Subject: Mirror motor for our handheld laser welders

We rent out handheld fibre laser welders, and need 5,000 small servo motors with built-in position encoders a year, for new guns and repairs. The motor rocks a mirror that draws the laser spot out into a line. Our guns are dropped, work in grinding dust and are repaired in a hurry.

The mirror and its clamp weigh 2 g, with 0.15 g·cm² of inertia. The clamp grips 3.5 mm of a Ø3 h6 shaft. Welding needs ±0.8° at up to 500 Hz, and alignment needs ±10°. Past ±25° the mirror hits the housing, even if the electronics fail. We need 3,600°/s, 6 mN·m lasting and 16 mN·m peak. Mirrors are fitted with the motor held at mid swing, so its front needs a mark to line them up with.

Our amplifier runs from ±15 V and gives 1.5 A RMS and 4 A peak. Loss at the lasting current may be 5 W, cold. The amplifier reads two analogue signals whose difference follows the angle, and feeds the sensor 20 to 30 mA. The harness ends in a ten-way PHDR-10VS plug, which comes from the front, alongside the motor. It gets pushed and pulled with 30 N.

The motor slides into a Ø24 H8 bore, 18 mm long, up to a shoulder at the bore's rear mouth, where the gun's clamp holds it. The shaft tip stands 22 mm ahead of that mouth, adjustable by 0.5 mm either way. Behind the mouth there is room for Ø29 by 34 mm, and the connector may reach 21 mm from the axis on one side. That side differs between guns, so it must be settable. Dust must not pass along the bore to the optics. The limit is 100 g.

Plan for 2,000 hours of welding at 200 Hz, 50 °C around the motor, and shocks of 300 g. We aim to pay €40 each.

**Design reasoning**

**What the mirror asks of the motor**

I expect about 0.2 g·cm² for the rotor, so 0.35 g·cm² with the mirror. At ±0.8° and 500 Hz that takes 3.5 × 10⁻⁸ kg·m² × (3,142 rad/s)² × 0.014 rad = 4.8 mN·m at the crest, or 3.4 mN·m RMS. The rated 6 and 16 mN·m are therefore the harder demand. At 1.5 and 4 A they both need 4 mN·m/A.

The life is 200 × 3,600 × 2,000 = 1.4 billion swings, which rules out anything that rubs or flexes a wire. In a 300 g shock, rotor and mirror, about 8.7 g, push along the shaft with 26 N.

**Nothing flexes: the magnet moves**

A moving coil would be light, but its leads would bend 1.4 billion times. I let a two-pole magnet turn directly between two fixed saddle coils, so no cable crosses the joint.

The magnet is a neodymium rod, Ø4.94 × 21. A through shaft would be simpler to align, but even a 2 mm one takes (2/4.94)² = 16% of the magnet's section, and there is no such torque to spare. Instead, two stub shafts are bonded into a tube of Ø5.2 outside and Ø5 inside, with the magnet between them. Tube and shafts are stainless 304, which does not short the poles.

Each coil has 39 turns, so 156 wires cross the field. With an estimated mean field of 0.35 T, 156 × 0.35 T × 21 mm × 4 mm gives 4.6 mN·m/A. In 0.2 mm wire, the two coils in series would have 2.37 Ω and lose 5.3 W at 1.5 A. In 0.21 mm wire they have 2.37 × (0.2/0.21)², or about 2.2 Ω, so 4 A takes 8.8 V cold, or about 11 V at 85 °C, inside the 15 V supply. The running gap between tube and bobbin is 0.25 mm.

**A steel body in an aluminium sleeve**

The field needs a steel return path. A one-piece steel body that fills the gun's bore would be simplest, but the outer part alone would weigh 62 g instead of 21 g in aluminium, and take the motor to about 125 g. It would also fix the shaft tip's distance from the shoulder.

So the motor is a steel shell of Ø16.46, in a sleeve of 6061-T6 that steps from Ø23.96 to a Ø25.5 barrel. The step is the shoulder. Two M4 set screws clamp the shell at any angle, and its depth is set in the same way. Tightened to 0.4 N·m, they press with about 0.4/(0.2 × 0.004) = 500 N each.

With a remanence of about 1.37 T, the field peaks at 1.37 × (4.94/9.01)² = 0.41 T at the shell's bore. The 3.7 mm wall carries the return flux at 0.41 × 4.5/3.7 = 0.5 T, far from saturation, and has room for the cap's screws. An O-ring of 2 mm cord in a Ø20.6 groove is squeezed by 0.3 mm, or 15%, in the gun's bore. Inside the sleeve, the gap of about 0.02 mm all round the shell would still let finer grinding dust through. A second O-ring, of 1.5 mm cord, closes it from a Ø18.9 groove in the sleeve, ahead of the set screws. The shell squeezes it by 1.5 − (18.9 − 16.46)/2 = 0.28 mm, or 19%.

**Bearings for drops and tiny swings**

Flexure pivots would not wear, but a special pair in this size would eat too much of €40. I take two shielded stainless ball bearings, 4 × 9 × 4, with anti-fretting grease.

A wave spring loads the rear one with 1.5 N to take out play. It could not hold the rotor against 26 N, so the front outer ring is shut in between a rib in the shell and a pressed-in front ring. A notch in that ring, opposite the connector, is the mark for the mirror.

**Stops that also catch a wrong rotor**

A Ø1.5 spring pin through the rear shaft swings in the window of a moulded stop block, whose flanks meet it at ±20°. The pin stands 0.3 mm off centre and the window is unequal to match, so the block won't go over a rotor that is half a turn out.

**Reading the angle with light**

A potentiometer would wear out, and a ready-made encoder module would cost too much. An infrared LED in the cap shines past a two-blade vane on the rear shaft, onto two bare photodiode chips with two cells each. Diagonal cells are joined, which gives the amplifier its two signals.

At mid swing each vane edge lies 27° into a 52° cell, so at the stops it still has about 4.5° in hand. The vane runs 0.5 mm from the chips. A flat on the shaft sets its angle.

**A connector that can't go behind**

The motor ends about 32 mm behind the bore's mouth. A header there, 6.3 mm high, would need 38 mm before any plug goes on. The detector board therefore has a tab, 12 mm wide, that carries the header beside the motor, open to the front. The header's inner face stands 0.25 mm outside the barrel's radius, so the sleeve can turn freely.

The plug's 30 N act at most 9.8 mm from the clamped disc's round edge: 6 × 30 × 9.8/(12 × 1.2²) = 102 MPa in the 1.2 mm FR4, which takes over 300. The two cap screws then share 30 × 26.25/8.25 = 95 N, or 38 MPa each. Each coil end has two pins, since a pin is rated at 3 A. The coil leads run rearward in a keyway in the shell, past the bearing, and out to the board. A fuse on the board, not modelled here, clears a short.

**How the pieces are made**

Shell and front ring are turned from free-cutting steel and nickel plated; sleeve and cap are turned from aluminium and anodised. Bearing seats, journals and the shell's outside are ground, so the shell has one outside diameter from end to end, to which its seats are ground true. Bobbin, stop block, vane and spacer are moulded, since 5,000 a year pays for their tools. The bobbin's bore widens by 0.5° from the middle to each end, for two cores. Magnet, bearings, spring, pin, header, chips, LED, O-rings and screws are bought.

**Building and repairing it**

The taped coils go into the shell from the rear on their bobbin, and are potted. The front bearing and its ring follow from the front. The rotor, bonded in V-blocks and then magnetised, goes in from the rear with the second bearing and the stop pin, followed by spring, stop block, board, vane, spacer and cap. Two screws hold the cap. The sleeve goes on last, with the inner O-ring already in its groove, and then gets the outer one.

The repair shop swaps the whole motor by its plug. The rotor and front bearing are bonded and not meant for repair.

**Check against the brief**

- Torque: not shown, as the field is estimated. At ±10° the cold motor gives 4.6 × cos 10° = 4.5 mN·m/A, so 6.8 and 18 mN·m. A magnet 60 °C warmer is about 60 × 0.11 = 6.6% weaker, which leaves 6.3 and 16.8. A 19 mm magnet would leave only 5.7 and 15.1, which is why it is 21 mm long. With 5% in hand, the field must first be computed, then confirmed by test.
- 3,600°/s: met; at peak torque it is reached within about 0.3°.
- Weld line: met, 3.4 of 6 mN·m RMS at 500 Hz. Alignment swing: met, ±10° inside the ±20° stops.
- Limit of ±25°: met at ±20° for a steady push. If a failed amplifier puts its full 15 V on the coils, 15/2.2 = 6.8 A give 4.6 × 6.8 = 31 mN·m. A runaway from stop to stop then brings up to 31 mN·m × 0.7 rad = 22 mJ, and whether pin and block take that blow is to be worked out and tested.
- Loss: not shown, 1.5² × 2.2 = 4.95 W cold at the nominal resistance; the winding's spread is to be tested, and the pair of coils ordered at 2.22 Ω at most.
- Supply, signals, plug and its 30 N: met.
- Shaft: met, 3.95 mm of clean Ø3 for the clamp's 3.5.
- Bore: met, Ø23.96 × 17.2 in Ø24 × 18. Tip position and connector direction: met, 22 ± 0.5 mm and any angle, as the shell slides and turns in the sleeve. Mirror mark: met, the notch.
- Room: met, Ø25.5 of 29, at most 32.5 of 34 mm behind the mouth, and 19 of 21 mm to the tab's corners.
- Mass: met, about 85 of 100 g.
- Dust: met between sleeve and bore, and between sleeve and shell, by an O-ring each. Through the motor it isn't met: the stop block's lugs leave gaps of up to 0.1 mm in the shell's slot, and a bearing shield's 0.05 mm gap passes fine dust, so the slot and rear joints must be sealed. The inner seal and the shaft, which has only the bearing's shield, are to be tested.
- 2,000 hours: to be tested. Small swings fret ball bearings, and the grease only slows that. If they fail, the bearings must change.
- 50 °C: to be tested. The motor has no thermal cut-out, and relies on the amplifier's current limit. The fuse must also clear a failed amplifier's 6.8 A, and the winding's temperature be worked out against the resin's 155 °C.
- 300 g: to be tested.
- €40: not costed. Catalogue bearings, bare photodiodes and moulded small parts serve it.

design.py (build123d, millimetres) builds the pieces and their assembly, and ends with product, the parts list, where each made piece names the folder of its shop programs. Its other words: bodies: what moves as one, the first standing still; joins: how the copies of a body hold; joints: a tree, each at 0 in the pose drawn; flexible: thin and springy; stops: copies that meet at the end of a range; cables: drawn only; order: each copy with the way it comes from, and how far; show: about six seconds of the product at work; part_of: the larger machine; in_place: wound, tied or threaded where it sits; yearly: how many are made in a year; spec: the ratings, loads, sizes and flows of such a product; drives: what moves each axis; tools: tool points with their payload; tolerances: datums, sizes and fits that matter, by piece. Part 1 of 2:

FILE: design.py
"""Moving-magnet galvanometer with an optical position detector: the swing motor of a handheld laser welding gun.

 In most pieces z runs along the shaft toward its tip, and x toward the board's tab."""
import math

from build123d import *


# ---------------------------------------------------------------- the axis
SWING = 20  # to each stop; the amplifier uses half of it
WORKING_SWING = 10
TORQUE_PER_AMP = 0.004
RATED_AMPS, PEAK_AMPS = 1.5, 4  # the amplifier's limits, root mean square and peak
COIL_OHMS = 2.2  # both coils in series
TAB_HEADING = -144  # the board's tab, from +x
SET_SCREW_HEADING = -87
LENGTH = 54  # label to shaft tip
BODY_D = 16.5  # motor shell, board, spacer and cap
SLIDE_PLAY, MOULD_PLAY = 0.04, 0.15  # of turned and of moulded fits

# ---------------------------------------------------------------- sleeve: its lands and O-ring fit the gun's Ø24 H8 bore
SLEEVE_Z, SLEEVE_L = 15.5, 33.5
BARREL_D, BARREL_L = 25.5, 16.3
GUN_BORE = 24
LAND_D = GUN_BORE - SLIDE_PLAY
NECK_D, NECK_FROM, NECK_W, NECK_R = 20.3, 17.8, 3, 0.3
GROOVE_D, GROOVE_FROM, GROOVE_W = 20.6, 25.5, 2.2
O_RING_ID, CORD = 20.5, 2  # squeezed 10 to 19% by the gun's bore; it keeps out dust, and holds no pressure
INNER_GROOVE_D, INNER_GROOVE_FROM, INNER_GROOVE_W = 18.9, 22.2, 2  # in the sleeve's bore, ahead of the set screws
INNER_O_RING_ID, INNER_CORD = 16, 1.5  # squeezed by 0.28 against the shell
RECESS_D, RECESS_DEPTH = 21, 0.6
BARREL_CHAMFER, NOSE_CHAMFER, LEAD_IN, EDGE = 1, 0.4, 0.3, 0.15
RING_PITCH, RING_DEPTH, RING_R = 0.4, 0.025, 0.8  # fine turned rings on both lands
RING_ROWS = ((21.3, 10), (28.2, 12))  # first ring and count on each land
SET_SCREW_D, SET_SCREW_L, SET_SCREW_KEY, SET_SCREW_SINK = 4, 4, 2, 4.7
SET_SCREW_FIRST, SET_SCREW_STEP = 3.8, 10
SET_SCREW_MOUTH_D = 2.4
SET_SCREW_TORQUE = 0.4  # N m: 500 N each, which closes the rear bearing's seat by less than 0.003 of its 0.007 to 0.018 of play

# ---------------------------------------------------------------- bearings 684 ZZ, stainless, with anti-fretting grease
BEARING_BORE, BEARING_D, BEARING_W = 4, 9, 4
INNER_RING_D, OUTER_RING_D, SHIELD_DEPTH, SHIELD_GAP = 5.6, 7.6, 0.3, 0.1
SEAT_PLAY = 0.01  # every ring slips on: the rear outer one floats, and the other three are bonded
JOURNAL_D, BORE_D = BEARING_BORE - SEAT_PLAY, BEARING_D + SEAT_PLAY
SPRING_OD, SPRING_ID, SPRING_T, SPRING_WAVES, SPRING_TURNS = 8.8, 7.2, 0.08, 3.5, 4  # crest to crest, 1.8 N/mm; 810 MPa even when solid
SPRING_FREE, SPRING_H = 1.8, 1  # free and fitted height: 1.5 N of preload, 1 to 2 N over all tolerances

# ---------------------------------------------------------------- shell, the motor's back iron
SHELL_D, SHELL_L = BODY_D - SLIDE_PLAY, 40.4  # ground h6, it slides in the sleeve's H7 bore
NOSE_BORE_D, NOSE_BORE_DEPTH = 12.5, 2
RIB_D, RIB_T = OUTER_RING_D, 0.8  # the stator stops on its rear face, the front bearing on its front face
SLOT_W, SLOT_DEPTH, SLOT_R, SLOT_ANGLE = 5, 2.3, 0.5, 45
WINDOW_W = 3  # the coil leads leave here
KEYWAY_D, KEYWAY_X, KEYWAY_L = 2.5, 5.2, 12  # open to the bore: it takes the bobbin's key, and the leads that trail behind it
CAP_SCREW_D, CAP_SCREW_PITCH, CAP_SCREW_L, CAP_SCREW_Y = 1.6, 0.35, 8, 6.4
CAP_SCREW_HEAD_D, CAP_SCREW_HEAD_H, CAP_SCREW_HOLE = 3.2, 1.3, 1.8
TAP_DEPTH, TAP_DRILL_DEPTH = 3.8, 4.8

# ---------------------------------------------------------------- front ring, which is pressed home on the front bearing
FRONT_RING_D, FRONT_RING_T, FRONT_RING_CHAMFER = 15, 1, 0.6
SPIGOT_D, SPIGOT_L = NOSE_BORE_D + 0.02, 2  # press fit
MOUTH_D, MOUTH_DEPTH = 8.5, 1.2
LIP_D = OUTER_RING_D  # bears on the outer ring only
NOTCH_W, NOTCH_REACH = 2.2, 5.4  # opposite the tab

# ---------------------------------------------------------------- rotor: the tube joins two shafts of its own steel, and the magnet lies inside it with free ends
MAGNET_D, MAGNET_L, MAGNET_END_PLAY = 4.94, 21, 0.1
LAP_L, LAP_PLAY = 1, 0.02  # a half lap keys the magnet to the rear shaft: its north half lies toward +x, as the vane's flat does
TUBE_D, TUBE_BORE = 5.2, 5
PLUG_D, PLUG_L, COLLAR_L = TUBE_BORE - 0.02, 2.5, 0.4  # each shaft's pilot in the tube, and the collar between tube and bearing
RELIEF_D, RELIEF_W = 3.7, 0.6  # grinding relief
OUTPUT_D, OUTPUT_L, CENTRE_D = 3, 4.4, 0.5  # Ø3 h6 for the mirror clamp, with a centre mark
REAR_JOURNAL_L, PIN_SEAT_D, PIN_SEAT_L, TAIL_D = 4.3, 3.1, 2.9, 2
VANE_BORE, VANE_FLAT, VANE_PLAY = 1.5, 0.5, 0.1  # the vane is bonded on its D, flat against flat, so the parts fix the detector's zero
STOP_PIN_D, STOP_PIN_L, STOP_PIN_BEHIND = 1.5, 6, 1.6  # behind the rear bearing
STOP_PIN_OFFSET = 0.3  # toward the north pole: the stop block won't go over a rotor that is half a turn out

# ---------------------------------------------------------------- stator: two formed saddle coils on a bobbin, taped and potted
AIR_GAP, CORE_DRAFT = 0.25, 0.5
BOBBIN_D, BOBBIN_RIM_D, BOBBIN_RIM_T = 7.3, BEARING_D - 0.1, 0.8
POST_W, POST_L, POST_R = 4.2, 16.6, 1.5
COIL_D, COIL_SPLIT, COIL_CORNER = 8.68, 0.3, 2.8  # 3 nested layers of 13 turns of 0.21 wire, 0.25 over its coat; drawn as one pack
COIL_PLAY, COIL_END_PLAY = 0.05, 0.15  # round the post, and to each rim
TAPE_T, TAPE_NOTCH_W, TAPE_NOTCH_L = 0.06, 1.6, 2.7  # insulates the coils from the shell; the leads leave under the keyway

# ---------------------------------------------------------------- stop block: its lugs show in the shell's slot
BLOCK_D, BLOCK_H, BLOCK_CLEAR = BEARING_D - MOULD_PLAY, 2.5, 0.1  # its lugs seat on the slot's floor, clear of the board
BLOCK_BORE, BLOCK_REACH = PIN_SEAT_D + 0.4, STOP_PIN_L / 2 + 0.2  # room for the shaft and the stop pin
BLOCK_KEY_D, BLOCK_KEY_R = 1.6, 4.2  # enters the lead window, so the block fits one way only
CRUSH, CRUSH_H, CRUSH_ARC, CRUSH_HEADINGS = 0.045, 1.5, 8, (50, 130, 270)  # three ribs grip the bore, and hold the spring while the cap is off
PEG_HOLE, PEG_L, PEG_R = 1.3, 0.7, 6.8  # locate the board
PEG_D, HEX_PEG_D = PEG_HOLE - MOULD_PLAY, PEG_HOLE + 2 * CRUSH  # the spacer's pegs are loose; the corners of the block's grip the board

# ---------------------------------------------------------------- detector board
BOARD_T, TAB_W, TAB_REACH, TAB_CORNER, TAB_ROOT = 1.2, 12, 18, 0.3, 1
BOARD_HOLE = 2.5
LED_PAD, COIL_PAD, WIRE_HOLE = (9.8, 1.25), (9.2, 4.5), 0.7  # each also mirrored in y
CHIP_PART = (11.4, 3.4)  # resistor and capacitor on the rear face, fuse on the motor side
CHIP_L, CHIP_W, CHIP_T, CHIP_FROM = 6.6, 2.9, 0.38, 1.3
CELL_R, CELL_ANGLE, CELL_GAP, CELL_T = (2.3, 3.9), 52, 0.2, 0.02
BOND_PAD, CHIP_PAD = (5.1, 1.6), (3.9, 2.9)  # ends of a bond wire

# ---------------------------------------------------------------- header, JST B10B-PHDSS: takes a PHDR-10VS plug
HEADER_X, HEADER_L, HEADER_W, HEADER_H = 15.5, 11.9, 5, 6.3
HEADER_PITCH, HEADER_COLUMNS, HEADER_HOLE = 2, 5, 0.75
HEADER_PIN, HEADER_PIN_UP, HEADER_PIN_DOWN = 0.5, 5.4, 3.2
HEADER_FLOOR, HEADER_END_WALL, HEADER_OUTER_WALL, HEADER_INNER_WALL = 1.7, 0.75, 0.9, 0.5
HEADER_DIP_L, HEADER_DIP = 9.8, 1.3  # both long walls are lower between the corner posts
HEADER_KEY_W, HEADER_KEY_Y = 1, 3  # polarising slots
HEADER_LATCH_W, HEADER_LATCH_Y, HEADER_LATCH_H = 0.9, 4.6, 3.7
HEADER_END_SLOT_X, HEADER_END_SLOT_DEPTH = -0.5, 2.8
HEADER_OPENING_L, HEADER_OPENING_DEPTH, HEADER_HEEL = 7, 3, 0.9
FILLET_D, FILLET_TIP_D, FILLET_H, BEAD_D, BEAD_H = 1.3, 0.8, 0.9, 1, 0.4  # solder

# ---------------------------------------------------------------- vane
VANE_D, VANE_ANGLE, VANE_GAP = 8.6, 54, 0.5  # 0.15 of the gap is left when all tolerances add up
VANE_T = 0.6  # the thinnest wall that fills
VANE_HUB_D, VANE_HUB_H = 2.8, 1  # low, so that its shadow ends at the cells' inner edge
VANE_RIB_W, VANE_EDGE_W, VANE_EDGE_H, VANE_EDGE_FROM = 0.6, 0.35, 0.2, 2.3

# ---------------------------------------------------------------- spacer, cap, LED and label
SPACER_T = 0.8
SPACER_OPENING_D, SPACER_OPENING_W = 12, 7.4
PILOT_L, PILOT_H = 3, 0.8  # centres the cap
CAP_H, CAP_CHAMFER = 5.7, 0.7
CAVITY_D, CAVITY_DEPTH = 9.4, 2
POCKET_W, POCKET_DEPTH, LEAD_SLOT_DEPTH = 3.5, 2.7, 2
LED_HOLE, LED_FLARE, LED_ROOM_D, LED_ROOM_DEPTH = 2.4, 0.4, 4.4, 3.1
LED_L, LED_W, LED_H, LED_BODY_L = 3.5, 2.8, 1.75, 3  # package PLCC-2
LED_TERMINAL_W, LED_TERMINAL_L, LED_TERMINAL_H = 2.2, 0.85, 0.9
SEAL_REACH, SEAL_H, SEAL_R = 8, 1.8, 0.7  # the bead of black resin in the lead slot
LABEL_D, LABEL_T = 14, 0.1

# ---------------------------------------------------------------- wires
LED_LEAD_D = 0.5
COIL_LEAD_D, COIL_LEAD_BEND = 0.4, 1.2  # the winding wire's own ends, in polyimide sleeving
COIL_LEAD_X = 5.8  # in the keyway, outside the bobbin's key
COIL_LINK_D, BOND_WIRE_D = 0.25, 0.05
LEAD_ROOM_D = 0.9  # what both coil leads take in the potting

# ---------------------------------------------------------------- heights above the floor
SPACER_Z = LABEL_T + CAP_H
BOARD_Z = SPACER_Z + SPACER_T
SHELL_Z = BOARD_Z + BOARD_T
BLOCK_Z = SHELL_Z + BLOCK_CLEAR
SPRING_Z = BLOCK_Z + BLOCK_H
REAR_BEARING_Z = SPRING_Z + SPRING_H
HUB_L = PLUG_L + COLLAR_L
REAR_SHAFT_Z = REAR_BEARING_Z + BEARING_W + HUB_L
MAGNET_Z = REAR_SHAFT_Z + MAGNET_END_PLAY
MIDDLE_Z = MAGNET_Z + MAGNET_L / 2
FRONT_SHAFT_Z = MAGNET_Z + MAGNET_L + MAGNET_END_PLAY
FRONT_BEARING_Z = FRONT_SHAFT_Z + HUB_L
FRONT_RING_Z = FRONT_BEARING_Z + BEARING_W
VANE_Z = BOARD_Z - CHIP_T - CELL_T - VANE_GAP  # its flat side, toward the chips
STOP_PIN_Z = REAR_BEARING_Z - STOP_PIN_BEHIND
LED_Z = LABEL_T + LED_ROOM_DEPTH  # its face
LED_LEAD_Z = LED_Z - LED_H - LED_LEAD_D / 2
COIL_EXIT_Z = SHELL_Z + KEYWAY_L - 0.8
COIL_LEAD_Z = SHELL_Z + SLOT_DEPTH - 0.8

# ---------------------------------------------------------------- sizes and places that follow
TUBE_L = MAGNET_L + 2 * (MAGNET_END_PLAY + PLUG_L)
FRONT_SHAFT_L = LENGTH - FRONT_SHAFT_Z
REAR_SHAFT_L = REAR_SHAFT_Z - VANE_Z + VANE_HUB_H
VANE_SEAT_D = VANE_BORE - VANE_PLAY
RIB_TO = FRONT_BEARING_Z - SHELL_Z  # from the shell's rear face
RIB_FROM = RIB_TO - RIB_T
BOBBIN_L = 2 * (SHELL_Z + RIB_FROM - MIDDLE_Z)
BOBBIN_SPAN = BOBBIN_L - 2 * BOBBIN_RIM_T
WINDING_R = (BOBBIN_D + COIL_D) / 4
LUG_W, LUG_H = SLOT_W - MOULD_PLAY, SLOT_DEPTH - BLOCK_CLEAR
SET_SCREW_HEIGHTS = [SET_SCREW_FIRST, SET_SCREW_FIRST + SET_SCREW_STEP]
CAP_SCREWS = [(0, CAP_SCREW_Y), (0, -CAP_SCREW_Y)]
HEADER_PINS = [(HEADER_X + row * HEADER_PITCH / 2, (column - (HEADER_COLUMNS - 1) / 2) * HEADER_PITCH) for row in (-1, 1) for column in range(HEADER_COLUMNS)]
LED_PADS, COIL_PADS = [[(x, y), (x, -y)] for x, y in (LED_PAD, COIL_PAD)]
UP = (Align.CENTER, Align.CENTER, Align.MIN)
DOWN = (Align.CENTER, Align.CENTER, Align.MAX)


def polar(radius, angle):
    return radius * math.cos(math.radians(angle)), radius * math.sin(math.radians(angle))


BLOCK_PEGS = [polar(side * PEG_R, SLOT_ANGLE) for side in (1, -1)]
SPACER_PEGS = [polar(side * PEG_R, -SLOT_ANGLE) for side in (1, -1)]


def half_section(*steps, bore=0):
    """The half section of a turned piece, from its steps (diameter, from, to)."""
    with BuildSketch(Plane.XZ) as section:
        for d, start, end in steps:
            with Locations((bore / 2, min(start, end))):
                Rectangle((d - bore) / 2, abs(end - start), align=Align.MIN)
    return section.sketch


def rims(piece, *places):
    """The round edges at the given (diameter, z)."""
    circles = piece.edges().filter_by(GeomType.CIRCLE)
    return [e for e in circles if any(abs(2 * e.radius - d) < 1e-3 and abs(e.arc_center.Z - z) < 1e-3 for d, z in places)]


def sector(outer, start, end, inner=0):
    """A piece of a disc or ring between two angles."""
    with BuildSketch() as slice_:
        Polygon((0, 0), polar(2 * outer, start), polar(2 * outer, (start + end) / 2), polar(2 * outer, end), align=None)
        Circle(outer, mode=Mode.INTERSECT)
        if inner:
            Circle(inner, mode=Mode.SUBTRACT)
    return slice_.sketch


def radial(z, heading, radius):
    """A plane at that radius that faces away from the axis."""
    return Plane((*polar(radius, heading), z), x_dir=(0, 0, 1), z_dir=(*polar(1, heading), 0))


# ================================================================ made pieces
def make_sleeve():
    """Origin: the middle of the rear face. The set screws lie along +x."""
    neck_to, groove_to = NECK_FROM + NECK_W, GROOVE_FROM + GROOVE_W
    with BuildPart() as sleeve:
        revolve(half_section((BARREL_D, 0, BARREL_L), (LAND_D, BARREL_L, NECK_FROM), (NECK_D, NECK_FROM, neck_to), (LAND_D, neck_to, GROOVE_FROM),
                             (GROOVE_D, GROOVE_FROM, groove_to), (LAND_D, groove_to, SLEEVE_L), bore=BODY_D), Axis.Z)
        Cylinder(RECESS_D / 2, RECESS_DEPTH, align=UP, mode=Mode.SUBTRACT)
        with Locations((0, 0, INNER_GROOVE_FROM)):
            Cylinder(INNER_GROOVE_D / 2, INNER_GROOVE_W, align=UP, mode=Mode.SUBTRACT)
        chamfer(rims(sleeve, (BARREL_D, 0)), BARREL_CHAMFER)
        chamfer(rims(sleeve, (LAND_D, SLEEVE_L)), NOSE_CHAMFER)
        chamfer(rims(sleeve, (BARREL_D, BARREL_L), (LAND_D, NECK_FROM), (BODY_D, SLEEVE_L), (BODY_D, RECESS_DEPTH)), LEAD_IN)
        chamfer(rims(sleeve, (LAND_D, neck_to), (LAND_D, GROOVE_FROM), (LAND_D, groove_to)), EDGE)
        chamfer(rims(sleeve, (BODY_D, INNER_GROOVE_FROM), (BODY_D, INNER_GROOVE_FROM + INNER_GROOVE_W)), EDGE)
        fillet(rims(sleeve, (NECK_D, NECK_FROM), (NECK_D, neck_to)), NECK_R)
        with BuildSketch(Plane.XZ):
            with Locations(*[(LAND_D / 2 - RING_DEPTH + RING_R, first + k * RING_PITCH) for first, count in RING_ROWS for k in range(count)]):
                Circle(RING_R)
        revolve(axis=Axis.Z, mode=Mode.SUBTRACT)
        with Locations(*[radial(z, 0, BARREL_D / 2) for z in SET_SCREW_HEIGHTS]):
            CounterSinkHole(SET_SCREW_D / 2, SET_SCREW_SINK / 2, depth=BARREL_D / 2, counter_sink_angle=90)  # M4
    return sleeve.part


def lead_window():
    with BuildSketch() as window:
        SlotCenterPoint((BODY_D / 2 + WINDOW_W, 0), (KEYWAY_X, 0), WINDOW_W)
    with BuildPart() as room:
        extrude(window.sketch, SLOT_DEPTH)
        fillet(room.edges().group_by(Axis.Z)[-1], SLOT_R)
    return room.part


def make_shell():
    """Origin: the middle of the rear face. Stator and rotor go in from the rear, the front bearing from the nose."""
    with BuildPart() as slot:
        Box(2 * BODY_D, SLOT_W, SLOT_DEPTH, rotation=(0, 0, SLOT_ANGLE), align=UP)
        fillet(slot.edges().group_by(Axis.Z)[-1], SLOT_R)
    with BuildPart() as shell:
        revolve(half_section((SHELL_D, 0, SHELL_L), bore=RIB_D), Axis.Z)
        revolve(half_section((BORE_D, 0, RIB_FROM), (BORE_D, RIB_TO, SHELL_L)), Axis.Z, mode=Mode.SUBTRACT)
        with Locations((0, 0, SHELL_L)):
            Hole(NOSE_BORE_D / 2, NOSE_BORE_DEPTH)
        chamfer(rims(shell, (SHELL_D, SHELL_L)), NOSE_CHAMFER)
        chamfer(rims(shell, (BORE_D, 0), (BORE_D, SHELL_L - NOSE_BORE_DEPTH), (NOSE_BORE_D, SHELL_L)), LEAD_IN)
        chamfer(rims(shell, (SHELL_D, 0)), EDGE)
        add(slot.part, mode=Mode.SUBTRACT)
        add(lead_window(), mode=Mode.SUBTRACT)
        with Locations((KEYWAY_X, 0)):
            Cylinder(KEYWAY_D / 2, KEYWAY_L, align=UP, mode=Mode.SUBTRACT)
        with Locations(*CAP_SCREWS):
            Cylinder(CAP_SCREW_D / 2, TAP_DEPTH, align=UP, mode=Mode.SUBTRACT)  # M1.6
            Cylinder((CAP_SCREW_D - CAP_SCREW_PITCH) / 2, TAP_DRILL_DEPTH, align=UP, mode=Mode.SUBTRACT)
    return shell.part


def make_front_ring():
    """Origin: the middle of the lip that the bearing lies against."""
    top = SPIGOT_L + FRONT_RING_T
    with BuildPart() as ring:
        revolve(half_section((SPIGOT_D, 0, SPIGOT_L), (FRONT_RING_D, SPIGOT_L, top), bore=LIP_D), Axis.Z)
        with Locations((0, 0, top)):
            Hole(MOUTH_D / 2, MOUTH_DEPTH)
        chamfer(rims(ring, (FRONT_RING_D, top)), FRONT_RING_CHAMFER)
        chamfer(rims(ring, (SPIGOT_D, 0), (MOUTH_D, top)), LEAD_IN)
        with BuildSketch(Plane.XY.offset(top)):
            SlotOverall(NOTCH_REACH, NOTCH_W, align=(Align.MAX, Align.CENTER))
        extrude(amount=-MOUTH_DEPTH, mode=Mode.SUBTRACT)
    return ring.part


def make_front_shaft():
    """Origin: the end toward the magnet. Both shafts are austenitic, and draw no flux from its poles."""
    step = FRONT_SHAFT_L - OUTPUT_L
    with BuildPart() as shaft:
        revolve(half_section((PLUG_D, 0, PLUG_L), (TUBE_D, PLUG_L, HUB_L), (RELIEF_D, HUB_L, HUB_L + RELIEF_W), (JOURNAL_D, HUB_L + RELIEF_W, step),
                             (OUTPUT_D, step, FRONT_SHAFT_L)), Axis.Z)
        chamfer(rims(shaft, (PLUG_D, 0), (JOURNAL_D, step), (OUTPUT_D, FRONT_SHAFT_L)), LEAD_IN)
        fillet(rims(shaft, (OUTPUT_D, step)), EDGE)
        with Locations((0, 0, FRONT_SHAFT_L)):
            Cone(0, CENTRE_D / 2, CENTRE_D / 2, align=DOWN, mode=Mode.SUBTRACT)
    return shaft.part


def make_rear_shaft():
    """Origin: the end toward the magnet, at the root of the half lap"""
    journal, seat = HUB_L + REAR_JOURNAL_L, REAR_SHAFT_L - VANE_HUB_H
    tail = journal + PIN_SEAT_L
    with BuildPart() as shaft:
        revolve(half_section((PLUG_D, LAP_L, -PLUG_L), (TUBE_D, -PLUG_L, -HUB_L), (RELIEF_D, -HUB_L, -HUB_L - RELIEF_W), (JOURNAL_D, -HUB_L - RELIEF_W, -journal),
                             (PIN_SEAT_D, -journal, -tail), (TAIL_D, -tail, -seat), (VANE_SEAT_D, -seat, -REAR_SHAFT_L)), Axis.Z)
        chamfer(rims(shaft, (PLUG_D, LAP_L), (JOURNAL_D, -journal)), LEAD_IN)
        chamfer(rims(shaft, (VANE_SEAT_D, -REAR_SHAFT_L)), EDGE)
        with Locations((-LAP_PLAY, 0, 0)):
            Box(TUBE_D, TUBE_D, LAP_L, align=(Align.MIN, Align.CENTER, Align.MIN), mode=Mode.SUBTRACT)  # the half lap that the magnet drives
        with Locations((VANE_FLAT, 0, -seat)):
            Box(TAIL_D, TAIL_D, VANE_HUB_H, align=(Align.MIN, Align.CENTER, Align.MAX), mode=Mode.SUBTRACT)  # the flat that drives the vane
        with Locations(radial(STOP_PIN_Z - REAR_SHAFT_Z, SLOT_ANGLE, 0)):
            Hole(STOP_PIN_D / 2, PIN_SEAT_D)
    return shaft.part


def make_rotor_tube():
    """Origin: its middle. Its ground ends seat on both collars, which squares the shafts and sets the rotor's length"""
    with BuildPart() as tube:
        revolve(half_section((TUBE_D, -TUBE_L / 2, TUBE_L / 2), bore=TUBE_BORE), Axis.Z)
    return tube.part


def winding_posts(play=0):
    """The prism of both posts, which locate the coils."""
    with BuildPart() as posts:
        with BuildSketch(Plane.XZ):
            RectangleRounded(POST_W + 2 * play, POST_L + 2 * play, POST_R + play)
        extrude(amount=BORE_D, both=True)
    return posts.part


def bobbin_core():
    """The upper half of the bobbin's bore, which widens toward its end and has a lead-in for the rotor."""
    bore, end = TUBE_D / 2 + AIR_GAP, BOBBIN_L / 2
    mouth = bore + end * math.tan(math.radians(CORE_DRAFT))
    with BuildPart() as core:
        with BuildSketch(Plane.XZ):
            Polygon((0, 0), (bore, 0), (mouth, end - LEAD_IN), (mouth + LEAD_IN, end), (0, end), align=None)
        revolve(axis=Axis.Z)
    return core.part


def make_bobbin():
    """Origin: its middle. The front rim stops on the shell's rib, and the rear one carries the key"""
    end, span = BOBBIN_L / 2, BOBBIN_SPAN / 2
    with BuildPart() as bobbin:
        Cylinder(COIL_D / 2, BOBBIN_L)
        add(winding_posts(), mode=Mode.INTERSECT)
        revolve(half_section((BOBBIN_RIM_D, -end, -span), (BOBBIN_D, -span, span), (BOBBIN_RIM_D, span, end)), Axis.Z)
        chamfer(rims(bobbin, (BOBBIN_RIM_D, end)), EDGE)
        with BuildSketch(Plane.XY.offset(-end)):  # the key fills the inner half of the keyway
            with Locations((KEYWAY_X, 0)):
                Circle((KEYWAY_D - MOULD_PLAY) / 2)
                Rectangle(KEYWAY_D, KEYWAY_D, align=(Align.MIN, Align.CENTER), mode=Mode.SUBTRACT)
        extrude(amount=BOBBIN_RIM_T)
        add([bobbin_core(), bobbin_core().mirror(Plane.XY)], mode=Mode.SUBTRACT)
    return bobbin.part


def make_stop_block():
    """Origin: the middle of the face toward the board; the lugs lie along x. The stop pin meets the flanks of its window, and its rim backs the wave spring."""
    waist, peg = STOP_PIN_D / 2 / math.cos(math.radians(SWING)), BLOCK_CLEAR + PEG_L
    root, crest = BLOCK_D / 2 - EDGE, BORE_D / 2 + CRUSH
    with BuildPart() as block:
        Box(2 * BODY_D, LUG_W, LUG_H, align=UP)
        fillet(block.edges().filter_by(Axis.X).group_by(Axis.Z)[-1], SLOT_R)
        Cylinder((SHELL_D - MOULD_PLAY) / 2, BLOCK_H, align=UP, mode=Mode.INTERSECT)
        Cylinder(BLOCK_D / 2, BLOCK_H, align=UP)
        chamfer(rims(block, (BLOCK_D, BLOCK_H)), EDGE)
        with Locations(polar(BLOCK_KEY_R, -SLOT_ANGLE)):
            Cylinder(BLOCK_KEY_D / 2, LUG_H - SLOT_R, align=UP)
        for heading in CRUSH_HEADINGS:
            with BuildSketch(Plane.XZ.rotated((0, 0, heading - CRUSH_ARC / 2))):
                Polygon((root, 0), (crest, 0), (crest, CRUSH_H), (root, BLOCK_H - EDGE), align=None)
            revolve(axis=Axis.Z, revolution_arc=CRUSH_ARC)
        with BuildSketch():
            with BuildLine():
                for side in (1, -1):
                    tip = Vector(BLOCK_REACH + side * STOP_PIN_OFFSET, STOP_PIN_D / 2).rotate(Axis.Z, SWING)
                    Polyline((0, waist), (side * tip.X, tip.Y))
                    ThreePointArc((side * tip.X, tip.Y), (side * tip.length, 0), (side * tip.X, -tip.Y))
                    Polyline((side * tip.X, -tip.Y), (0, -waist))
            make_face()
            Circle(BLOCK_BORE / 2)
        extrude(amount=BLOCK_H, mode=Mode.SUBTRACT)
        with BuildSketch():
            with GridLocations(2 * PEG_R, 0, 2, 1):
                RegularPolygon(HEX_PEG_D / 2, 6)
        extrude(amount=-peg)
        chamfer(block.edges().group_by(Axis.Z)[0], EDGE)
    return block.part


def board_outline():
    with BuildSketch() as outline:
        Circle(BODY_D / 2)
        Rectangle(TAB_REACH, TAB_W, align=(Align.MIN, Align.CENTER))
        fillet([v for v in outline.vertices() if 0 < v.X < BODY_D / 2 and abs(v.Y) > 1], TAB_ROOT)
        fillet(outline.vertices().group_by(Axis.X)[-1], TAB_CORNER)
    return outline.sketch


def make_detector_board():
    """Origin: the axis, on the rear face."""
    with BuildPart() as board:
        extrude(board_outline(), BOARD_T)
        Hole(BOARD_HOLE / 2)
        for places, d in ((CAP_SCREWS, CAP_SCREW_HOLE), (BLOCK_PEGS + SPACER_PEGS, PEG_HOLE), (HEADER_PINS, HEADER_HOLE), (LED_PADS + COIL_PADS, WIRE_HOLE)):
            with Locations(*places):
                Hole(d / 2)
    return board.part


def make_vane():
    """Origin: the middle of the flat side, which faces the chips"""
    reach = VANE_D / 2
    with BuildPart() as lead_in:  # of the bore's flat
        with BuildSketch(Plane.XZ):
            Polygon((VANE_FLAT, 0), (VANE_FLAT, -LEAD_IN), (VANE_FLAT + EDGE, 0), align=None)
        extrude(amount=VANE_BORE, both=True)
        Cylinder(VANE_BORE / 2, VANE_HUB_H, align=DOWN, mode=Mode.INTERSECT)
    with BuildPart() as vane:
        for heading in (0, 180):
            extrude(sector(reach, heading - VANE_ANGLE / 2, heading + VANE_ANGLE / 2), -VANE_T)
            with BuildSketch() as edges:
                add(sector(reach, heading - VANE_ANGLE / 2, heading + VANE_ANGLE / 2, VANE_EDGE_FROM))
                with Locations(polar(VANE_EDGE_W / math.sin(math.radians(VANE_ANGLE / 2)), heading)):
                    add(sector(reach, heading - VANE_ANGLE / 2, heading + VANE_ANGLE / 2), mode=Mode.SUBTRACT)
            extrude(edges.sketch, -VANE_T - VANE_EDGE_H)
        with BuildSketch(Plane.XZ):  # the middle rib
            Polygon((-reach, 0), (-reach, -VANE_T - VANE_EDGE_H), (-VANE_HUB_D / 2, -VANE_HUB_H), (VANE_HUB_D / 2, -VANE_HUB_H), (reach, -VANE_T - VANE_EDGE_H), (reach, 0), align=None)
        extrude(amount=VANE_RIB_W / 2, both=True)
        Cylinder(VANE_HUB_D / 2, VANE_HUB_H, align=DOWN)
        Cylinder(reach, VANE_HUB_H, align=DOWN, mode=Mode.INTERSECT)
        with BuildSketch():
            Circle(VANE_BORE / 2)
            with Locations((VANE_FLAT, 0)):
                Rectangle(VANE_BORE, VANE_BORE, align=(Align.MIN, Align.CENTER), mode=Mode.SUBTRACT)
        extrude(amount=-VANE_HUB_H, mode=Mode.SUBTRACT)
        add(lead_in.part, mode=Mode.SUBTRACT)
    return vane.part


def make_spacer():
    """Origin: the middle of the face on the cap. It keeps the cap off the tracks, the chips and their bond wires."""
    with BuildPart() as spacer:
        Cylinder(BODY_D / 2, SPACER_T, align=UP)
        with BuildSketch():
            Circle((CAVITY_D - MOULD_PLAY) / 2)
            Rectangle(PILOT_L, BODY_D, mode=Mode.INTERSECT)
        extrude(amount=-PILOT_H)
        with BuildSketch():
            Circle(SPACER_OPENING_D / 2)
            Rectangle(BODY_D, SPACER_OPENING_W, mode=Mode.INTERSECT)
        extrude(amount=BODY_D, both=True, mode=Mode.SUBTRACT)
        with Locations(*CAP_SCREWS):
            Hole(CAP_SCREW_HOLE / 2)
        with Locations(*[(x, y, SPACER_T) for x, y in SPACER_PEGS]):
            Cylinder(PEG_D / 2, PEG_L, align=UP)
        chamfer(rims(spacer, (PEG_D, SPACER_T + PEG_L)), EDGE)
    return spacer.part


def make_cap():
    """Origin: the middle of the rear face."""
    with BuildPart() as cap:
        revolve(half_section((BODY_D, 0, CAP_H), bore=LED_HOLE), Axis.Z)
        with Locations((0, 0, CAP_H)):
            Hole(CAVITY_D / 2, CAVITY_DEPTH)
        chamfer(rims(cap, (BODY_D, 0)), CAP_CHAMFER)
        chamfer(rims(cap, (CAVITY_D, CAP_H)), LEAD_IN)
        chamfer(rims(cap, (LED_HOLE, CAP_H - CAVITY_DEPTH)), LED_FLARE)  # lets the light spread over the cells
        Cylinder(LED_ROOM_D / 2, LED_ROOM_DEPTH, align=UP, mode=Mode.SUBTRACT)  # centres the LED by its corners
        Box(BODY_D, POCKET_W, LEAD_SLOT_DEPTH, align=(Align.MIN, Align.CENTER, Align.MIN), mode=Mode.SUBTRACT)  # the slot for its leads
        with BuildSketch():  # pockets for the screws' heads
            for x, y in CAP_SCREWS:
                SlotCenterPoint((x, 2 * y), (x, y), POCKET_W)
        extrude(amount=POCKET_DEPTH, mode=Mode.SUBTRACT)
        with Locations(*CAP_SCREWS):
            Hole(CAP_SCREW_HOLE / 2)
    return cap.part


# ================================================================ wound and poured
def make_coil():
    """Origin: the motor's middle; the coil lies on the +y side. It is wound flat on a mandrel, pressed to a saddle and heat-bonded"""
    with BuildPart() as coil:
        with BuildSketch(Plane.YZ):
            RectangleRounded(2 * COIL_D, BOBBIN_SPAN - 2 * COIL_END_PLAY, COIL_CORNER, align=(Align.MIN, Align.CENTER))
        with Locations((0, COIL_SPLIT)):
            add(extrude(amount=COIL_D, both=True, mode=Mode.PRIVATE))
        revolve(half_section((COIL_D, -BOBBIN_L / 2, BOBBIN_L / 2), bore=BOBBIN_D), Axis.Z, mode=Mode.INTERSECT)
        add(winding_posts(COIL_PLAY), mode=Mode.SUBTRACT)
    return coil.part


def make_coil_tape():
    """Origin: the motor's middle. One turn from rim to rim, which also holds the coils on the bobbin"""
    with BuildPart() as tape:
        revolve(half_section((COIL_D + 2 * TAPE_T, -BOBBIN_SPAN / 2, BOBBIN_SPAN / 2), bore=COIL_D), Axis.Z)
        with Locations((0, 0, -BOBBIN_SPAN / 2)):
            Box(BORE_D, TAPE_NOTCH_W, TAPE_NOTCH_L, align=(Align.MIN, Align.CENTER, Align.MIN), mode=Mode.SUBTRACT)
    return tape.part


def make_potting():
    """Origin: the motor's middle. It carries the coils' heat to the shell, and beds their leads as far as the window"""
    rear, start, out = SHELL_Z - MIDDLE_Z, COIL_EXIT_Z - MIDDLE_Z, COIL_LEAD_Z - MIDDLE_Z
    with BuildPart() as posts:
        add(winding_posts(COIL_PLAY))
        Cylinder(COIL_D / 2, BOBBIN_L, mode=Mode.INTERSECT)
    with BuildPart() as potting:
        with Locations((0, 0, rear)):
            add(lead_window())
        with Locations((KEYWAY_X, 0, rear)):
            Cylinder(KEYWAY_D / 2, KEYWAY_L, align=UP)
        with Locations((0, 0, -BOBBIN_SPAN / 2)):
            Box(2 * KEYWAY_X, BODY_D, BODY_D, align=DOWN, mode=Mode.SUBTRACT)  # kept free by the bobbin's key and the potting mandrel's
        Cylinder(BORE_D / 2, BOBBIN_SPAN)
        Cylinder(SHELL_D / 2 - EDGE, 2 * SHELL_L, mode=Mode.INTERSECT)
        add([posts.part, make_coil_tape(), make_coil(), make_coil().rotate(Axis.Z, 180)], mode=Mode.SUBTRACT)
        Hole(BOBBIN_D / 2)
        with BuildLine(Plane.XZ) as way:
            FilletPolyline((0, start), (COIL_LEAD_X, start), (COIL_LEAD_X, out), (BODY_D, out), radius=COIL_LEAD_BEND)
        with BuildSketch(radial(start, 0, 0)):
            Circle(LEAD_ROOM_D / 2)
        sweep(path=way.line, mode=Mode.SUBTRACT)
        with Locations(radial(0, 180, WINDING_R)):
            Box(2 * COIL_LINK_D, 2 * COIL_SPLIT, 2 * COIL_LINK_D, mode=Mode.SUBTRACT)  # the link between the coils
    return potting.part


def make_lead_seal():
    """Origin: the axis, on the floor of the cap's lead slot. It closes the slot and holds the LED's leads."""
    with BuildPart() as seal:
        with BuildSketch():
            SlotOverall(SEAL_REACH, POCKET_W, align=(Align.MIN, Align.CENTER))
        extrude(amount=-SEAL_H)
        fillet(seal.edges().group_by(Axis.Z)[0], SEAL_R)
        Hole(LED_ROOM_D / 2)
        with Locations(*[Plane((0, y, LED_LEAD_Z - LABEL_T - LEAD_SLOT_DEPTH), z_dir=(1, 0, 0)) for _, y in LED_PADS]):
            Hole(LED_LEAD_D / 2, BODY_D)
    return seal.part


def make_solder_fillet():
    """Origin: the pad, on the board's rear face."""
    with BuildPart() as cone:
        Cone(FILLET_TIP_D / 2, FILLET_D / 2, FILLET_H, align=DOWN)
        Hole(HEADER_PIN / 2)
    return cone.part


def make_solder_bead():
    """Origin: the pad, on the board's rear face. It covers the cropped end of a coil lead."""
    with BuildPart() as bead:
        Cylinder(BEAD_D / 2, BEAD_H, align=DOWN)
        fillet(rims(bead, (BEAD_D, -BEAD_H)), 0.9 * BEAD_H)
    return bead.part


# ================================================================ bought pieces
def make_o_ring():
    with BuildPart() as ring:
        Torus((O_RING_ID + CORD) / 2, CORD / 2)
    return ring.part


def make_inner_o_ring():
    """As squeezed between the shell and the floor of the sleeve's inner groove."""
    room = (INNER_GROOVE_D - SHELL_D) / 2
    flat = math.pi / 4 * (INNER_CORD ** 2 - room ** 2) / room  # keeps the area of the cord's section
    with BuildPart() as ring:
        with BuildSketch(Plane.XZ):
            with Locations(((INNER_GROOVE_D + SHELL_D) / 4, 0)):
                SlotOverall(room + flat, room, rotation=90)
        revolve(axis=Axis.Z)
    return ring.part


def make_set_screw():
    with BuildPart() as screw:
        Cylinder(SET_SCREW_D / 2, SET_SCREW_L, align=DOWN)
        chamfer(rims(screw, (SET_SCREW_D, -SET_SCREW_L)), 0.5)
        chamfer(rims(screw, (SET_SCREW_D, 0)), LEAD_IN)
        with BuildSketch():
            RegularPolygon(SET_SCREW_KEY / 2, 6, major_radius=False)
        extrude(amount=-0.4 * SET_SCREW_L, mode=Mode.SUBTRACT)
        Cone(0, SET_SCREW_MOUTH_D / 2, SET_SCREW_MOUTH_D / 2, align=DOWN, mode=Mode.SUBTRACT)
    return screw.part


def make_cap_screw():
    with BuildPart() as screw:
        revolve(half_section((CAP_SCREW_D, -CAP_SCREW_L, 0), (CAP_SCREW_HEAD_D, 0, CAP_SCREW_HEAD_H)), Axis.Z)
        fillet(rims(screw, (CAP_SCREW_HEAD_D, CAP_SCREW_HEAD_H)), 0.7)
        chamfer(rims(screw, (CAP_SCREW_D, -CAP_SCREW_L)), 0.2)
        with Locations((0, 0, CAP_SCREW_HEAD_H)), PolarLocations(0, 2, angular_range=180):
            Box(CAP_SCREW_D, 0.4, 0.8, align=DOWN, mode=Mode.SUBTRACT)  # cross recess
    return screw.part


def make_bearing_inner_ring():
    with BuildPart() as ring:
        revolve(half_section((INNER_RING_D, 0, BEARING_W), bore=BEARING_BORE), Axis.Z)
    return ring.part


def make_bearing_outer_ring():
    """With its balls and shields."""
    with BuildPart() as ring:
        revolve(half_section((BEARING_D, 0, BEARING_W), bore=OUTER_RING_D), Axis.Z)
        revolve(half_section((OUTER_RING_D, SHIELD_DEPTH, BEARING_W - SHIELD_DEPTH), bore=INNER_RING_D + SHIELD_GAP), Axis.Z)
    return ring.part


def make_wave_spring():
    """One strip, coiled crest to crest, and pressed from its free height down to its fitted one; the lower crests seat on z = 0."""
    halves, steps, air = round(2 * SPRING_WAVES), 4, 0.01  # half waves a turn, points on each, and the air that is drawn between crests
    pitch = (SPRING_H + air) / SPRING_TURNS
    crests = [(n // halves) * pitch + (n % 2) * (pitch - SPRING_T - air) for n in range(SPRING_TURNS * halves)]
    heights = [a + (b - a) * math.sin(math.pi / 2 * k / steps) ** 2 for a, b in zip(crests, crests[1:]) for k in range(steps)] + crests[-1:]
    edges = [Edge.make_spline([(*polar(d / 2, 360 * k / halves / steps), z) for k, z in enumerate(heights)], parameters=list(range(len(heights)))) for d in (SPRING_ID, SPRING_OD)]
    with BuildPart() as spring:
        extrude(Face.make_surface_from_curves(*edges), amount=SPRING_T, dir=(0, 0, 1))
    return spring.part


def make_magnet():
    """Origin: its rear end. The lap is ground square to the blank's preferred direction."""
    with BuildPart() as magnet:
        Cylinder(MAGNET_D / 2, MAGNET_L, align=UP)
        chamfer(magnet.edges().filter_by(GeomType.CIRCLE), EDGE)
        Box(MAGNET_D, 2 * MAGNET_D, LAP_L, align=(Align.MAX, Align.CENTER, Align.MIN), mode=Mode.SUBTRACT)
    return magnet.part


def make_stop_pin():
    """ISO 8752, as pressed into its hole, from z = 0 up."""
    with BuildPart() as pin:
        Cylinder(STOP_PIN_D / 2, STOP_PIN_L, align=UP)
        chamfer(pin.edges().filter_by(GeomType.CIRCLE), 0.1 * STOP_PIN_D)
        Hole(0.3 * STOP_PIN_D)
        Box(STOP_PIN_D, 0.12 * STOP_PIN_D, STOP_PIN_L, align=(Align.MIN, Align.CENTER, Align.MIN), mode=Mode.SUBTRACT)
    return pin.part


def make_header_housing():
    """Origin: its middle, on the board's motor side."""
    outward, inward = (Align.MAX, Align.CENTER, Align.MIN), (Align.MIN, Align.CENTER, Align.MIN)
    with BuildPart() as housing:
        Box(HEADER_W, HEADER_L, HEADER_H, align=UP)
        fillet(housing.edges().filter_by(Axis.Z), EDGE)
        with Locations((HEADER_INNER_WALL - HEADER_W / 2, 0, HEADER_FLOOR)):
            Box(HEADER_W - HEADER_INNER_WALL - HEADER_OUTER_WALL, HEADER_L - 2 * HEADER_END_WALL, HEADER_H, align=inward, mode=Mode.SUBTRACT)
        with Locations((0, 0, HEADER_H)):
            Box(HEADER_W, HEADER_DIP_L, HEADER_DIP, align=DOWN, mode=Mode.SUBTRACT)
        with Locations((HEADER_END_SLOT_X, 0, HEADER_H)):
            Box(HEADER_KEY_W, HEADER_L, HEADER_END_SLOT_DEPTH, align=DOWN, mode=Mode.SUBTRACT)
        with Locations((-HEADER_W / 2, 0, HEADER_H - HEADER_OPENING_DEPTH)):
            Box(HEADER_INNER_WALL, HEADER_OPENING_L, HEADER_H, align=inward, mode=Mode.SUBTRACT)
        with Locations((HEADER_W / 2, 0, HEADER_FLOOR)), GridLocations(0, 2 * HEADER_KEY_Y, 1, 2):
            Box(HEADER_OUTER_WALL, HEADER_KEY_W, HEADER_H, align=outward, mode=Mode.SUBTRACT)
        with Locations((HEADER_W / 2, 0, 0)):
            Box(HEADER_HEEL, HEADER_L, HEADER_HEEL, align=outward, mode=Mode.SUBTRACT)
            with GridLocations(0, 2 * HEADER_LATCH_Y, 1, 2):
                Box(HEADER_OUTER_WALL - 0.2, HEADER_LATCH_W, HEADER_LATCH_H, align=outward, mode=Mode.SUBTRACT)
        with GridLocations(HEADER_PITCH, HEADER_PITCH, 2, HEADER_COLUMNS):
            Hole(HEADER_PIN / 2)
    return housing.part


def make_header_pin():
    """Origin: where it enters the board."""
    with BuildPart() as pin:
        revolve(half_section((HEADER_PIN, -HEADER_PIN_DOWN, HEADER_PIN_UP)), Axis.Z)
        chamfer(pin.edges().filter_by(GeomType.CIRCLE), EDGE)
    return pin.part


def make_photo_chip():
    """Origin: the axis, on the board's rear face. Two sector cells on one silicon chip"""
    with BuildPart() as chip:
        with Locations((CHIP_FROM, 0)):
            Box(CHIP_W, CHIP_L, CHIP_T, align=(Align.MIN, Align.CENTER, Align.MAX))
        with BuildSketch(Plane.XY.offset(-CHIP_T)):
            add(sector(CELL_R[1], -CELL_ANGLE, CELL_ANGLE, CELL_R[0]))
            Rectangle(BODY_D, CELL_GAP, mode=Mode.SUBTRACT)
        extrude(amount=-CELL_T)
    return chip.part


def make_led():
    """Origin: the middle of its flat face. The terminals lie along y, and are folded under its back"""
    with BuildPart() as led:
        Box(LED_W, LED_BODY_L, LED_H, align=DOWN)
        with Locations((0, 0, -LED_H)), GridLocations(0, LED_L - LED_TERMINAL_L, 1, 2):
            Box(LED_TERMINAL_W, LED_TERMINAL_L, LED_TERMINAL_H, align=UP)
    return led.part


def make_label():
    with BuildPart() as label:
        Cylinder(LABEL_D / 2, LABEL_T, align=UP)
    return label.part


# ================================================================ the motor
AMBER = "#d08a1e plastic"


def at(z, turn=0):
    """On the axis at that height, with x that far round from the tab."""
    return Location((0, 0, z), (0, 0, TAB_HEADING + turn))


def turned(x, y, z):
    """A point or direction that is given with x toward the tab."""
    return list(Vector(x, y, z).rotate(Axis.Z, TAB_HEADING))


def lead(d, finish, *stations):
    return {"d": d, "finish": finish, "through": [["stator", turned(*point), turned(*way)] for point, way in stations]}


def coil_lead(side):
    """From the coil's edge through the tape's notch, over the bobbin's key, along the keyway, out of the window and over to its pad."""
    (pad_x, pad_y), y, bend = COIL_PAD, side * 0.55 * COIL_LEAD_D, COIL_LEAD_BEND
    return lead(COIL_LEAD_D, AMBER,
                ((WINDING_R, y, COIL_EXIT_Z), (1, 0, 0)), ((COIL_LEAD_X - bend, y, COIL_EXIT_Z), (1, 0, 0)), ((COIL_LEAD_X, y, COIL_EXIT_Z - bend), (0, 0, -1)),
                ((COIL_LEAD_X, y, COIL_LEAD_Z + bend), (0, 0, -1)), ((COIL_LEAD_X + bend, y, COIL_LEAD_Z), (1, 0, 0)),
                ((pad_x, side * (pad_y - 2 * bend), COIL_LEAD_Z), (0, side, 0)), ((pad_x, side * pad_y, SHELL_Z), (0, 0, -1)), ((pad_x, side * pad_y, BOARD_Z), (0, 0, -1)))


def coil_link():
    """Puts the two coils in series, so that both fields point the same way along y."""
    return lead(COIL_LINK_D, "copper", *[((-WINDING_R, side * COIL_SPLIT, MIDDLE_Z), (0, 1, 0)) for side in (-1, 1)])


def led_lead(side):
    x, y, bend = LED_PAD[0], side * LED_PAD[1], 3 * LED_LEAD_D
    return lead(LED_LEAD_D, AMBER,
                ((0, y, LED_LEAD_Z), (1, 0, 0)), ((x - bend, y, LED_LEAD_Z), (1, 0, 0)), ((x, y, LED_LEAD_Z + bend), (0, 0, 1)), ((x, y, SHELL_Z), (0, 0, 1)))


def bond_wire(sx, sy):
    """Aluminium, wedge-bonded, which welds to the nickel under the board's immersion gold"""
    start, end = Vector(sx * CHIP_PAD[0], sy * CHIP_PAD[1], BOARD_Z - CHIP_T), Vector(sx * BOND_PAD[0], sy * BOND_PAD[1], BOARD_Z)
    run = (end - start).normalized()
    return lead(BOND_WIRE_D, "aluminium", (start, run - Vector(0, 0, 1)), (end, run + Vector(0, 0, 1)))

if __name__ == "__main__":
    inner_ring, outer_ring, coil, chip = make_bearing_inner_ring(), make_bearing_outer_ring(), make_coil(), make_photo_chip()
    set_screw, cap_screw, header_pin = make_set_screw(), make_cap_screw(), make_header_pin()
    solder_fillet, solder_bead = make_solder_fillet(), make_solder_bead()
    assembly = Compound(children=[
        at(SHELL_Z) * make_shell(),  # Shell-1
        at(SLEEVE_Z, SET_SCREW_HEADING - TAB_HEADING) * make_sleeve(),  # Sleeve-1
        *[radial(SLEEVE_Z + z, SET_SCREW_HEADING, SHELL_D / 2 + SET_SCREW_L).location * set_screw for z in SET_SCREW_HEIGHTS],  # Set screw, thread lock
        at(SLEEVE_Z + GROOVE_FROM + GROOVE_W / 2) * make_o_ring(),  # O-ring-1
        at(SLEEVE_Z + INNER_GROOVE_FROM + INNER_GROOVE_W / 2) * make_inner_o_ring(),  # Inner O-ring-1
        at(FRONT_RING_Z) * make_front_ring(),  # Front ring-1
        at(MIDDLE_Z) * make_bobbin(),  # Stator bobbin-1
        *[at(MIDDLE_Z, turn) * coil for turn in (0, 180)],  # Stator coil
        at(MIDDLE_Z) * make_coil_tape(),  # Coil tape-1
        at(MIDDLE_Z) * make_potting(),  # Potting-1
        *[at(z) * outer_ring for z in (FRONT_BEARING_Z, REAR_BEARING_Z)],  # Bearing outer ring
        *[at(z) * inner_ring for z in (FRONT_BEARING_Z, REAR_BEARING_Z)],  # Bearing inner ring
        at(MAGNET_Z) * make_magnet(),  # Rotor magnet-1
        at(MIDDLE_Z) * make_rotor_tube(),  # Rotor tube-1
        at(FRONT_SHAFT_Z) * make_front_shaft(),  # Front shaft-1
        at(REAR_SHAFT_Z) * make_rear_shaft(),  # Rear shaft-1
        at(STOP_PIN_Z) * radial(0, SLOT_ANGLE, STOP_PIN_OFFSET - STOP_PIN_L / 2).location * make_stop_pin(),  # Stop pin-1
        at(SPRING_Z) * make_wave_spring(),  # Wave spring washer-1
        at(BLOCK_Z, SLOT_ANGLE) * make_stop_block(),  # Stop block-1
        at(BOARD_Z) * make_detector_board(),  # Detector board-1
        at(SHELL_Z) * Pos(HEADER_X, 0) * make_header_housing(),  # Header housing-1
        *[at(SHELL_Z) * Pos(*place) * header_pin for place in HEADER_PINS],  # Header pin
        *[at(BOARD_Z) * Pos(*place) * solder_fillet for place in HEADER_PINS + LED_PADS],  # Solder fillet
        *[at(BOARD_Z) * Pos(*place) * solder_bead for place in COIL_PADS],  # Solder bead
        *[at(BOARD_Z, turn) * chip for turn in (0, 180)],  # Photo chip
        at(VANE_Z) * make_vane(),  # Encoder vane-1
        at(SPACER_Z) * make_spacer(),  # Spacer-1
        at(LABEL_T) * make_cap(),  # Cap-1
        at(LED_Z) * make_led(),  # LED-1
        at(LABEL_T + LEAD_SLOT_DEPTH) * make_lead_seal(),  # Lead seal-1
        *[at(LABEL_T + POCKET_DEPTH) * Location(place, (180, 0, 0)) * cap_screw for place in CAP_SCREWS],  # Cap screw, thread lock
        at(0) * make_label(),  # Label-1
    ])

FROM_FRONT, FROM_REAR = [0, 0, 1], [0, 0, -1]
PINS = [f"Header pin-{n + 1}" for n in range(len(HEADER_PINS))]
FILLETS = [f"Solder fillet-{n + 1}" for n in range(len(HEADER_PINS + LED_PADS))]
BEADS = ["Solder bead-1", "Solder bead-2"]
SET_SCREWS = ["Set screw, thread lock-1", "Set screw, thread lock-2"]
HEADER = "shrouded header JST B10B-PHDSS, 2 x 5 pins at 2 mm, 3 A 250 V"
RESIN = "heat-conducting black epoxy potting resin, 155 C"

product = {
    "name": "Galvanometer servo motor with optical encoder",
    "yearly": 5000,
    "part_of": "handheld laser welding gun",
    "pieces": {
        "Shell": {"folder": "shell", "material": "free-cutting steel 11SMnPb30", "finish": "nickel",
                  "threads": [{"male": False, "d": CAP_SCREW_D, "pitch": CAP_SCREW_PITCH, "from": [x, y, 0], "to": [x, y, TAP_DEPTH]} for x, y in CAP_SCREWS]},
        "Sleeve": {"folder": "sleeve", "material": "aluminium 6061-T6", "finish": "aluminium"},  # clear anodised
        "Front ring": {"folder": "front_ring", "material": "free-cutting steel 11SMnPb30", "finish": "nickel"},
        "Front shaft": {"folder": "front_shaft", "material": "stainless steel 304", "finish": "stainless steel"},
        "Rear shaft": {"folder": "rear_shaft", "material": "stainless steel 304", "finish": "stainless steel"},
        "Rotor tube": {"folder": "rotor_tube", "material": "stainless steel 304", "finish": "stainless steel"},
        "Stator bobbin": {"folder": "bobbin", "material": "PBT-GF30", "finish": "#e6dfc8 plastic"},
        "Stop block": {"folder": "stop_block", "material": "PA6-GF30", "finish": "black plastic"},
        "Detector board": {"folder": "detector_board", "material": "FR4", "finish": "black plastic"},  # black solder mask, with bare edges
        "Encoder vane": {"folder": "vane", "material": "PA6", "finish": "black plastic"},
        "Spacer": {"folder": "spacer", "material": "PBT-GF30", "finish": "#a6a8a8 plastic"},
        "Cap": {"folder": "cap", "material": "aluminium 6061-T6", "finish": "black anodised"},
        "Stator coil": {"bought": "self-bonding enamelled copper winding wire 0.21, class 180, 39 turns, 1.1 ohm", "material": "copper", "finish": "copper", "grams": 0.7},
        "Coil tape": {"bought": f"heat-conducting polyimide insulating tape {TAPE_T}, class 180, 5 kV", "material": "polyimide", "finish": AMBER, "grams": 0.05, "flexible": True},
        "Potting": {"bought": RESIN, "material": "epoxy resin", "finish": "black plastic", "grams": 0.25},
        "Lead seal": {"bought": RESIN, "material": "epoxy resin", "finish": "black plastic", "grams": 0.05},
        "Solder fillet": {"bought": "solder SAC305", "material": "tin", "finish": "tin", "grams": 0.005},
        "Solder bead": {"bought": "solder SAC305", "material": "tin", "finish": "tin", "grams": 0.002},
        "Rotor magnet": {"bought": f"ground rod magnet {MAGNET_D} h8 x {MAGNET_L} with a half lap, neodymium N48SH, two poles, oriented across", "material": "neodymium", "finish": "nickel", "grams": 3.0},
        "Bearing outer ring": {"bought": "BEARING 684"},  # ordered as stainless S684ZZ, class P5
        "Bearing inner ring": {"bought": "BEARING 684"},
        "Wave spring washer": {"bought": f"crest-to-crest wave spring for bearing 684, {SPRING_OD} x {SPRING_ID} x {SPRING_T}, {SPRING_TURNS} turns, {SPRING_FREE} free, 1.5 N at {SPRING_H}",
                               "material": "stainless spring steel 301", "finish": "bright steel", "grams": 0.05, "flexible": True},
        "Stop pin": {"bought": "slotted spring pin ISO 8752 1.5 x 6", "material": "spring steel", "finish": "oiled spring steel", "grams": 0.05},
        "Header housing": {"bought": HEADER, "material": "PA66", "finish": "#ecdcc2 plastic", "grams": 0.22},
        "Header pin": {"bought": HEADER, "material": "brass, tinned", "finish": "tin", "grams": 0.015},
        "Photo chip": {"bought": "two-cell silicon photodiode chip 6.6 x 2.9, optical encoder sensor", "material": "silicon", "finish": "#27305a plastic", "grams": 0.017},
        "LED": {"bought": "wide-angle infrared LED VSMY3850, PLCC-2 3.5 x 2.8 x 1.75, 850 nm, 1.5 V 100 mA", "material": "epoxy", "finish": "#c9d3e6 plastic", "grams": 0.03},
        "O-ring": {"bought": "ORING 20.5x2", "material": "silicone", "finish": "#cfccc7 rubber"},
        "Inner O-ring": {"bought": f"silicone sealing ring {INNER_O_RING_ID} x {INNER_CORD}, round cord", "material": "silicone", "finish": "#cfccc7 rubber", "grams": 0.1, "flexible": True},
        "Set screw, thread lock": {"bought": "ISO4026 M4x4", "finish": "blackened steel"},
        "Cap screw, thread lock": {"bought": "ISO7045 M1.6x8", "finish": "blackened steel"},
        "Label": {"bought": "self-adhesive metallised polyester label, round, 14 mm", "material": "PET", "finish": "#dcdcdc plastic", "grams": 0.02},
    },
    "bodies": {
        "stator": ["Shell-1"],
        "rotor": ["Front shaft-1", "Rear shaft-1", "Rotor magnet-1", "Rotor tube-1", "Stop pin-1", "Encoder vane-1", "Bearing inner ring-1", "Bearing inner ring-2"],
    },
    "joins": [
        ["Front ring-1", "Shell-1", "press"],
        ["Potting-1", "Shell-1", "glue"],
        ["Potting-1", "Stator bobbin-1", "glue"],
        ["Stator coil-1", "Potting-1", "glue"],
        ["Stator coil-2", "Potting-1", "glue"],
        ["Coil tape-1", "Stator coil-1", "glue"],
        ["Coil tape-1", "Stator coil-2", "glue"],
        # A rubbery epoxy for 150 C, 0.03 thick, lets the tube grow past the magnet at 2 MPa of shear; it also beds the lap
        ["Rotor magnet-1", "Rotor tube-1", "glue"],
        ["Rotor magnet-1", "Rear shaft-1", "glue"],
        # A rigid, heat-cured epoxy for 180 C, on the plugs only: 0.2 MPa at peak torque. The journals lie in V-blocks as it cures, and run true within 0.01
        ["Front shaft-1", "Rotor tube-1", "glue"],
        ["Rear shaft-1", "Rotor tube-1", "glue"],
        # Retaining compound. The front bearing locates the rotor both ways, and takes the push on the mirror clamp to the shell's rib
        ["Bearing outer ring-1", "Shell-1", "glue"],
        ["Bearing inner ring-1", "Front shaft-1", "glue"],
        ["Bearing inner ring-2", "Rear shaft-1", "glue"],
        ["Stop pin-1", "Rear shaft-1", "press"],
        ["Stop block-1", "Shell-1", "press"],
        ["Stop block-1", "Detector board-1", "press"],
        ["Encoder vane-1", "Rear shaft-1", "glue"],  # a toughened epoxy round the D; the vane is conditioned in room air and plasma-cleaned first
        ["Photo chip-1", "Detector board-1", "glue"],  # silver-filled epoxy, which is also the cathode's lead
        ["Photo chip-2", "Detector board-1", "glue"],
        *[[solder, "Detector board-1", "solder"] for solder in FILLETS + BEADS],
        *[[pin, solder, "solder"] for pin, solder in zip(PINS, FILLETS)],
        *[[pin, "Header housing-1", "press"] for pin in PINS],
        ["LED-1", "Cap-1", "glue"],
        ["Lead seal-1", "Cap-1", "glue"],
        ["Label-1", "Cap-1", "glue"],
    ],
    "joints": [{"name": "swing", "type": "hinge", "on": "stator", "moves": "rotor", "at": [0, 0, MIDDLE_Z], "axis": [0, 0, 1], "range": [-SWING, SWING]}],
    "stops": [{"joint": "swing", "at": side * SWING, "between": ["Stop pin-1", "Stop block-1"]} for side in (-1, 1)],
    "drives": [{"joint": "swing", "by": ["Stator coil-1", "Rotor magnet-1"], "rated": TORQUE_PER_AMP * RATED_AMPS, "peak": TORQUE_PER_AMP * PEAK_AMPS, "speed": 3600, "brake": False}],
    "tools": [{"on": "Front shaft-1", "at": [0, 0, LENGTH], "payload_kg": 0.002}],  # the mirror and its clamp
